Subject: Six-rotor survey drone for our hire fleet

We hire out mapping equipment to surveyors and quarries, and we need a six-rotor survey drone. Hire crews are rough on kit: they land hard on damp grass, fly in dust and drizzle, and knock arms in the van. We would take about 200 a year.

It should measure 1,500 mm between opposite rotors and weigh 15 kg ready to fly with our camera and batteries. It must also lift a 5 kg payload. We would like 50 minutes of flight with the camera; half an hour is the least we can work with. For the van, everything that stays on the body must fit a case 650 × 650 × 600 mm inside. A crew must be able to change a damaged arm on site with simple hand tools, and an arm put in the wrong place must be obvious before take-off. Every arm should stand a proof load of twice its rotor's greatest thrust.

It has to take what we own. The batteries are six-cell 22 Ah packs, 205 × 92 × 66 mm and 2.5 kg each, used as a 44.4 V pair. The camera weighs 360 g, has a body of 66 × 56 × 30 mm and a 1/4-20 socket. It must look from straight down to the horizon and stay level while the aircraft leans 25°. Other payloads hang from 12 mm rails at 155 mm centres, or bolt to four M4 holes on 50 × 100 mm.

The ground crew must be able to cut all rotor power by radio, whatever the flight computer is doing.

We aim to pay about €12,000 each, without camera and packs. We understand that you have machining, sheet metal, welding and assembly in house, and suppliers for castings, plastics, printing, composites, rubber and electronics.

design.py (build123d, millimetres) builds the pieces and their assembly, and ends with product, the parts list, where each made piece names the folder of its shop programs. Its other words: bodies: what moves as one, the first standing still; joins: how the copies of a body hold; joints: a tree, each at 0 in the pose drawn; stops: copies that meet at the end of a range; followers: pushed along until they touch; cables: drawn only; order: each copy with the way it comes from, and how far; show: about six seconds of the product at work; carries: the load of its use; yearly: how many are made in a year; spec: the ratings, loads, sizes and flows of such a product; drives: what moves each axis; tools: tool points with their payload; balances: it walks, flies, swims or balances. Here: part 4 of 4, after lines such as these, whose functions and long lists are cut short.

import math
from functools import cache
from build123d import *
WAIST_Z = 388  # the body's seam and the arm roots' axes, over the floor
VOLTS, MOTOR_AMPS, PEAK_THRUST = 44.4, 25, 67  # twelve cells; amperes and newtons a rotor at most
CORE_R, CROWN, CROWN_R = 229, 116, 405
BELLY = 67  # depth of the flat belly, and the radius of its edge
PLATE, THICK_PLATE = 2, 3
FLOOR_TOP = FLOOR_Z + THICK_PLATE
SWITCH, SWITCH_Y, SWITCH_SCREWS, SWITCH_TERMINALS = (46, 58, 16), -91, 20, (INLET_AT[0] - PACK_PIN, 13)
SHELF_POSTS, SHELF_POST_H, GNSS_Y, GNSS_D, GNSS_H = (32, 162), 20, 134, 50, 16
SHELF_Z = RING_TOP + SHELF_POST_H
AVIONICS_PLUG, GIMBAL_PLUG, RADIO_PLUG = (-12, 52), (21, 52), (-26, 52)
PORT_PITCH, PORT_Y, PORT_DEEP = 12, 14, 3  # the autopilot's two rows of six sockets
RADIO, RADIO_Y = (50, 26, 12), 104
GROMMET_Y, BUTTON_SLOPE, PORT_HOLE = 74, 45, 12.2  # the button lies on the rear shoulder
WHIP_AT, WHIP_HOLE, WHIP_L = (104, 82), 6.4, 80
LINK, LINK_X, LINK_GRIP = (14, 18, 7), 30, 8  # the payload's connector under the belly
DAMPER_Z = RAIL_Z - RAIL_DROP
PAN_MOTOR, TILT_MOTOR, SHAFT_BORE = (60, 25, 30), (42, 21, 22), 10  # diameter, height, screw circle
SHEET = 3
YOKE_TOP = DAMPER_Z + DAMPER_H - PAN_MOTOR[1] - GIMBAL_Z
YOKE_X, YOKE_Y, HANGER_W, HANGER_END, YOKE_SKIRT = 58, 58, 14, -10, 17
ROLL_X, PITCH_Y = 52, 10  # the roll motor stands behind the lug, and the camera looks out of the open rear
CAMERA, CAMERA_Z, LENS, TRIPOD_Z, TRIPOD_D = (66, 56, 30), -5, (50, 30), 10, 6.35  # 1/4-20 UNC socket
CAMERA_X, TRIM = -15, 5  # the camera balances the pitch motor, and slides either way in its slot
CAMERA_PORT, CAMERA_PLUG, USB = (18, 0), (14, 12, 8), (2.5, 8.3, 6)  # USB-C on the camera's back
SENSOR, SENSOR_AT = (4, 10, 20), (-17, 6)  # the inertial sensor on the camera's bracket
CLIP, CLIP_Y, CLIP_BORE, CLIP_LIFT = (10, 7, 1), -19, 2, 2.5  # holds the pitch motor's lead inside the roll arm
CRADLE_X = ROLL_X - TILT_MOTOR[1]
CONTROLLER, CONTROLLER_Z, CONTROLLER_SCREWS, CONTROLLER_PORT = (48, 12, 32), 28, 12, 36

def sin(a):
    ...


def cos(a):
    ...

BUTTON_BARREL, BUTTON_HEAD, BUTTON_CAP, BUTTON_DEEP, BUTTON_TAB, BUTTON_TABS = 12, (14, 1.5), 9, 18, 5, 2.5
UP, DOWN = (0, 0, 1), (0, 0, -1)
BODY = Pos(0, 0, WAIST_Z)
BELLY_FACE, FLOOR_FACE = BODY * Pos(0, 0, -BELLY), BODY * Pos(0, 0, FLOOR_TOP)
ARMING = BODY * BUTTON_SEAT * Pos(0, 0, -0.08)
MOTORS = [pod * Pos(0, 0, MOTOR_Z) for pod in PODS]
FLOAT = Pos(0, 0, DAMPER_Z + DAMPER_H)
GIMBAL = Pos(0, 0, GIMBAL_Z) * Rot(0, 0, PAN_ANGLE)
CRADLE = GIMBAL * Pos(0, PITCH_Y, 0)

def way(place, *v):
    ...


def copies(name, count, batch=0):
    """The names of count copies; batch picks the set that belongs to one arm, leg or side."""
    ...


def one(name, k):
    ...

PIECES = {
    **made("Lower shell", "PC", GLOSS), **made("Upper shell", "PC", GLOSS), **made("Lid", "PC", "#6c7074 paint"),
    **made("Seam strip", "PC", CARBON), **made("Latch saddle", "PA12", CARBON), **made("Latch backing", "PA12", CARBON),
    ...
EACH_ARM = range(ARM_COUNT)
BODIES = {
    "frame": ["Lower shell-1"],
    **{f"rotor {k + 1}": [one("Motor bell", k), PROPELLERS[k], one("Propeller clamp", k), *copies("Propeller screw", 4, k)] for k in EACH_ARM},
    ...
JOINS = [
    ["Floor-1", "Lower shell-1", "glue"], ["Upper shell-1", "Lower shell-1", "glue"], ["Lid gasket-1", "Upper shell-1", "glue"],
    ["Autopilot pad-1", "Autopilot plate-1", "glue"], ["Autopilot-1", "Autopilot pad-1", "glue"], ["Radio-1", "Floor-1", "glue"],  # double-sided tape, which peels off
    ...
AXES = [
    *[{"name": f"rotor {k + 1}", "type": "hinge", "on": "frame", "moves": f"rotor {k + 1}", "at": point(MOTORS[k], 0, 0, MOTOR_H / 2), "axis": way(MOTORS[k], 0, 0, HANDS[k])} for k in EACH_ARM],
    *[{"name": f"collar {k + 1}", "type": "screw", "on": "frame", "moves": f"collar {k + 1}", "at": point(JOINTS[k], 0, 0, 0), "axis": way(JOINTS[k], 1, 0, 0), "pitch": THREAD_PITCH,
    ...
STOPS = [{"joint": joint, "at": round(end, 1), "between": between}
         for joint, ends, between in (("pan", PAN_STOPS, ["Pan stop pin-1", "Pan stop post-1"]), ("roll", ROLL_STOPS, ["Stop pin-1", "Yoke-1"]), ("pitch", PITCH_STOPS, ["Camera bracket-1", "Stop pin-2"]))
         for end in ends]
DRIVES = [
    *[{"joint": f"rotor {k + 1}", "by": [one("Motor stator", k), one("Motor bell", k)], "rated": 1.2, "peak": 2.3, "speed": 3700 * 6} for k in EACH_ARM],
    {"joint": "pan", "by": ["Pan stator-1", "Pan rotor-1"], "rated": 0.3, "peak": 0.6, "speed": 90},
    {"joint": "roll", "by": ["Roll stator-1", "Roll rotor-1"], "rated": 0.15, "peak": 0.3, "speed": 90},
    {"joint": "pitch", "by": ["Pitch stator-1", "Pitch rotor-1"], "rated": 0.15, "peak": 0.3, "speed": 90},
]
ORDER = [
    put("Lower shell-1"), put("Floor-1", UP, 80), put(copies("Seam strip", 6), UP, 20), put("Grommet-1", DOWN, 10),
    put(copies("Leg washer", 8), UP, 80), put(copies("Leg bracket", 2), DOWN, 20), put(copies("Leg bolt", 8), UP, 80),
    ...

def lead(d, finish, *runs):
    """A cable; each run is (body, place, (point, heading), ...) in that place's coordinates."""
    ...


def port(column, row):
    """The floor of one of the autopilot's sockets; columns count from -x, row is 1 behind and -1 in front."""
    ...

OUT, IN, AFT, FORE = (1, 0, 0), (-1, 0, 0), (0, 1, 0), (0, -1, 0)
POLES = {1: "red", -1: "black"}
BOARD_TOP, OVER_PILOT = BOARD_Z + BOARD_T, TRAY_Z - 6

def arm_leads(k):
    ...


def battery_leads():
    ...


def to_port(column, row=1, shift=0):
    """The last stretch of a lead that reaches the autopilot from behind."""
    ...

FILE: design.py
def avionics_leads():
    radio = FLOOR_TOP + RADIO[2] / 2

    def to_switch(x):
        return "frame", BODY, ((x, -50, OVER_PILOT), FORE), ((x, SWITCH_Y + SWITCH[1] / 2 - 4, FLOOR_TOP + SWITCH[2]), DOWN)

    return [
        lead(2.5, "black", ("frame", BODY, ((*AVIONICS_PLUG, BOARD_TOP), UP), ((*AVIONICS_PLUG, -28), UP), *to_port(1))),
        lead(2.5, "black", ("frame", BODY, ((-GNSS_D / 2, GNSS_Y, SHELF_Z + 6), IN), ((-42, GNSS_Y - 4, 36), DOWN), ((-36, GNSS_Y - 8, 10), DOWN), ((-24, 105, OVER_PILOT), FORE), *to_port(2))),
        lead(2, "black", ("frame", BODY, ((14, RADIO_Y - RADIO[1] / 2, radio), FORE), ((13, 76, -38), UP), ((8, 52, OVER_PILOT - 2), FORE), *to_port(3))),
        lead(2, "red", ("frame", BODY, ((*RADIO_PLUG, BOARD_TOP), UP), ((-25, 67, -38), AFT), ((-20, RADIO_Y - RADIO[1] / 2, radio), AFT))),  # the radio's own 5 V
        *[lead(1.8, "black", ("frame", BODY, ((s * RADIO[0] / 2, RADIO_Y, radio), (s, 0, 0)), ((s * 55, 92, -44), (s, -0.3, 0.3)), ((s * 90, 84, -38), (s, -0.2, 0)),
                              ((s * WHIP_AT[0], WHIP_AT[1], 10 - BELLY), DOWN))) for s in (1, -1)],
        *[lead(1, colour, ("frame", ARMING, ((s * BUTTON_TABS, 0, -BUTTON_DEEP - BUTTON_TAB), DOWN)),
               ("frame", BODY, ((s, 172, 33), FORE), ((s, 135, 15), DOWN), ((s, 112, OVER_PILOT), FORE)), to_switch(s)) for s, colour in POLES.items()],
        lead(1.5, "yellow", ("frame", BODY, ((-14, RADIO_Y - RADIO[1] / 2, radio), FORE), ((-14, 76, -38), UP), ((-12, 52, OVER_PILOT), FORE)), to_switch(-3.5)),
        lead(1.5, "white", ("frame", BODY, (port(3, -1), UP), ((port(3, -1)[0], -PORT_Y - 10, OVER_PILOT), FORE)), to_switch(3.5)),
    ]


def gimbal_leads():
    side, face, shaft = CONTROLLER[0] / 2, -YOKE_Y - SHEET - CONTROLLER[1] / 2, TILT_MOTOR[0] / 2
    cheek, back, clip = CRADLE_X - SHEET, CAMERA_Z + CAMERA[2], ROLL_X - CLIP_LIFT

    def down_shaft(x, y):
        """From the floating plate through the pan motor to the controller's back."""
        return (("frame", FLOAT, ((x, y, THICK_PLATE - 1), DOWN)),
                ("yoke", GIMBAL, ((x, y, YOKE_TOP), DOWN), ((x, -14, YOKE_TOP - 10 - y), FORE), ((x, -34, YOKE_TOP - 11 - y), (0, -1, -0.3)), ((x, -47, 44 - y), (0, -0.4, -1)),
                 ((x, -YOKE_Y - SHEET, CONTROLLER_PORT - y), FORE)))

    def to_socket(shift):
        y = GROMMET_Y + shift
        return "frame", BELLY_FACE, ((0, y, 12), DOWN), ((0, y, -2), DOWN), ((11, y, -12), OUT), ((LINK_X, y, -LINK[2] / 2), OUT)

    def from_plug(shift):
        x = LINK_X + LINK[0] + LINK_GRIP
        return ("frame", BELLY_FACE, ((x, GROMMET_Y + shift, -LINK[2] / 2), OUT), ((x + 10 + shift, GROMMET_Y - 10, -5), FORE), ((x, GROMMET_Y - 20 - shift, -7), IN),
                ((14 + shift, 38 - shift, -8), (-1, -1, 0)), ((shift, 14, -8), FORE))

    def past_yoke(s, z):
        return ((s * side, face, z), (s, 0, 0)), ((s * (side + 9), face + 9, z), AFT)

    def through_pitch(z, y):
        """From the controller in a loop that lets the arm roll, and into the hollow pitch shaft."""
        return (("yoke", GIMBAL, *past_yoke(1, z), ((52, -38, z + 2), (1, 0.5, 0)), ((78, -14 + y, z - 4), (0.3, 1, -0.6))),
                ("roll arm", GIMBAL, ((ROLL_X + 20, PITCH_Y + y, 7), (-0.7, 0.2, -1)), ((ROLL_X + SHEET, PITCH_Y + y, 0), IN)))

    return [
        lead(2.5, "red", ("frame", BODY, ((*GIMBAL_PLUG, BOARD_TOP), UP), ((12, 64, -32), (-1, 1, 0))), to_socket(1.5)),
        lead(2.5, "white", ("frame", BODY, (port(4, 1), UP), ((16, PORT_Y + 12, OVER_PILOT), AFT), ((4, 60, -20), (-0.3, 1, -0.8))), to_socket(-1.5)),
        *[lead(2.5, colour, from_plug(shift), *down_shaft(shift, 1.2)) for shift, colour in ((1.5, "red"), (-1.5, "white"))],
        lead(2, "black", ("frame", FLOAT, ((PAN_MOTOR[0] / 2, 0, -2.5), OUT), ((40, 0, 5), UP), ((30, 0, 13), IN), ((9, -1.5, 12), IN)), *down_shaft(0, -1.5)),
        lead(2, "black", ("yoke", GIMBAL, *past_yoke(-1, 34), ((-31, -50, 27), (0.4, 0, -1)), ((-shaft * cos(45), 2.5 - YOKE_Y, shaft * sin(45)), (1, -0.3, -0.6)))),
        lead(2, "black", ("yoke", GIMBAL, *past_yoke(1, CONTROLLER_PORT + 4), ((35, -46, 43), (0.2, 1, 0.2)), ((42, -30, 36), (0.4, 0.3, -1))),
             ("roll arm", GIMBAL, ((clip, CLIP_Y - 11, 9), DOWN), ((clip, CLIP_Y - CLIP[1] / 2, 0), AFT), ((clip, PITCH_Y - shaft, 0), AFT))),
        lead(2.5, "black", *through_pitch(CONTROLLER_PORT - 1, 1.5),
             ("camera", CRADLE, ((cheek, 1.5, 0), IN), ((cheek - 7.7, 1.5, 8), UP), ((cheek - 7.7, 0, back - 6), UP), ((CAMERA_X + CAMERA_PORT[0] + CAMERA_PLUG[0] / 2, 0, back + 4), IN))),
        lead(1.5, "black", *through_pitch(CONTROLLER_PORT - 5, -1.5),
             ("camera", CRADLE, ((cheek - 1, -1.5, 0), IN), ((cheek - 6.5, -7, 0), FORE), ((cheek - SENSOR[0], SENSOR_AT[0] + SENSOR[1] / 2, 0), (1, -1, 0)))),
    ]


def flying(turns, seconds, **camera):
    return {"move": {f"rotor {k + 1}": 360 * turns for k in EACH_ARM} | camera, "seconds": seconds, "steady": True}


product = {
    "name": "Six-rotor survey drone",
    "yearly": 200,
    "pieces": PIECES,
    "bodies": BODIES,
    "joins": JOINS,
    "joints": AXES,
    "stops": STOPS,
    "followers": [{"joint": f"bail {k + 1}", "between": [one("Latch bail", k), one("Latch catch", k), *copies("Catch screw", 2, k), one("Latch saddle", k), "Upper shell-1", "Lid gasket-1", "Lid-1"], "toward": -1} for k in (0, 1)],
    "drives": DRIVES,
    "tools": [{"on": "Damper plate-1", "at": [0, 0, DAMPER_Z - THICK_PLATE], "payload_kg": 5}],  # on the plate's four M4; the dampers and the gimbal are sized for their own camera
    "balances": True,  # it flies
    "carries": [{"on": ["Rail-1", "Rail-2"], "newtons": 50}, {"on": ["Damper plate-1"], "newtons": 50}],

    # Main rail: two 6S 22 Ah packs in series, 44.4 V: 32 A in hover, 47 A with the payload, 150 A with all six motors at their limit. The packs carry the recessed halves
    #   of 180 A connectors; 6 AWG leads and ring lugs go from the inlets to the power board's studs. Each pack's own board balances and guards its cells.
    #   The main switch, with its 200 A fuse, is the link between the packs; one lead takes its current signal to the autopilot.
    #   Rotor motors 1 to 6: a 40 A speed controller in each pod, limited to the motor's 25 A, fed by a 30 A blade fuse, an XT30 socket and two 14 AWG leads through the arm's coupling; three phase leads.
    #   The controllers sense the rotors by their back voltage and brake them electrically; a twisted pair from the autopilot commands each.
    #   Position lights, 12 V 60 mA: two leads from the pod's speed controller.
    # 5 V rails A and B, 2 A each, from the power board, in one lead with the packs' voltage signal: the autopilot (0.5 A),
    #   and through it the satellite receiver (0.2 A).
    # 5 V rail C, 1 A, from the power board by a lead of its own: the radio (0.4 A), which has a coaxial lead to each whip. Its lead to the autopilot carries signals only.
    # Gimbal: the main rail behind a 3 A fuse (2 A at most) and the 12 V rail (2 A), each with its own return, in one lead from the power board through the belly's grommet, the payload connector and the hollow pan shaft,
    #   beside the autopilot's command and shutter lead. The gimbal controller drives the pan, roll and pitch motors (2.6 A at peak) and reads their encoders by one lead each;
    #   through the hollow pitch shaft it reads the inertial sensor on the camera's bracket and feeds the camera (12 V, 0.5 A).
    # Stop: the arming button (two leads) shuts and opens the main switch, and the radio's cut-off output (one lead) trips it from afar, both without the autopilot: all drives lose their supply.
    #   The button only switches on; the rotors are started by radio, once the operator stands clear.
    "cables": [*[cable for k in EACH_ARM for cable in arm_leads(k)], *battery_leads(), *avionics_leads(), *gimbal_leads()],
    "order": ORDER,
    "show": [flying(3, 1.5, pitch=90), flying(7, 2, pan=170, roll=20, pitch=60), flying(9.5, 1.25, pan=80, roll=-20, pitch=30), flying(12, 1.25, pan=0, roll=0, pitch=0)],
    "spec": {
        "grams": 15000,
        "size": [None, None, WAIST_Z + CROWN],
        "volts": VOLTS,
        "loads": [{"on": "Motor base-1", "newtons": 2 * PEAK_THRUST, "way": way(MOTORS[0], *UP)}],  # proof load, alike on all six arms
    },
}
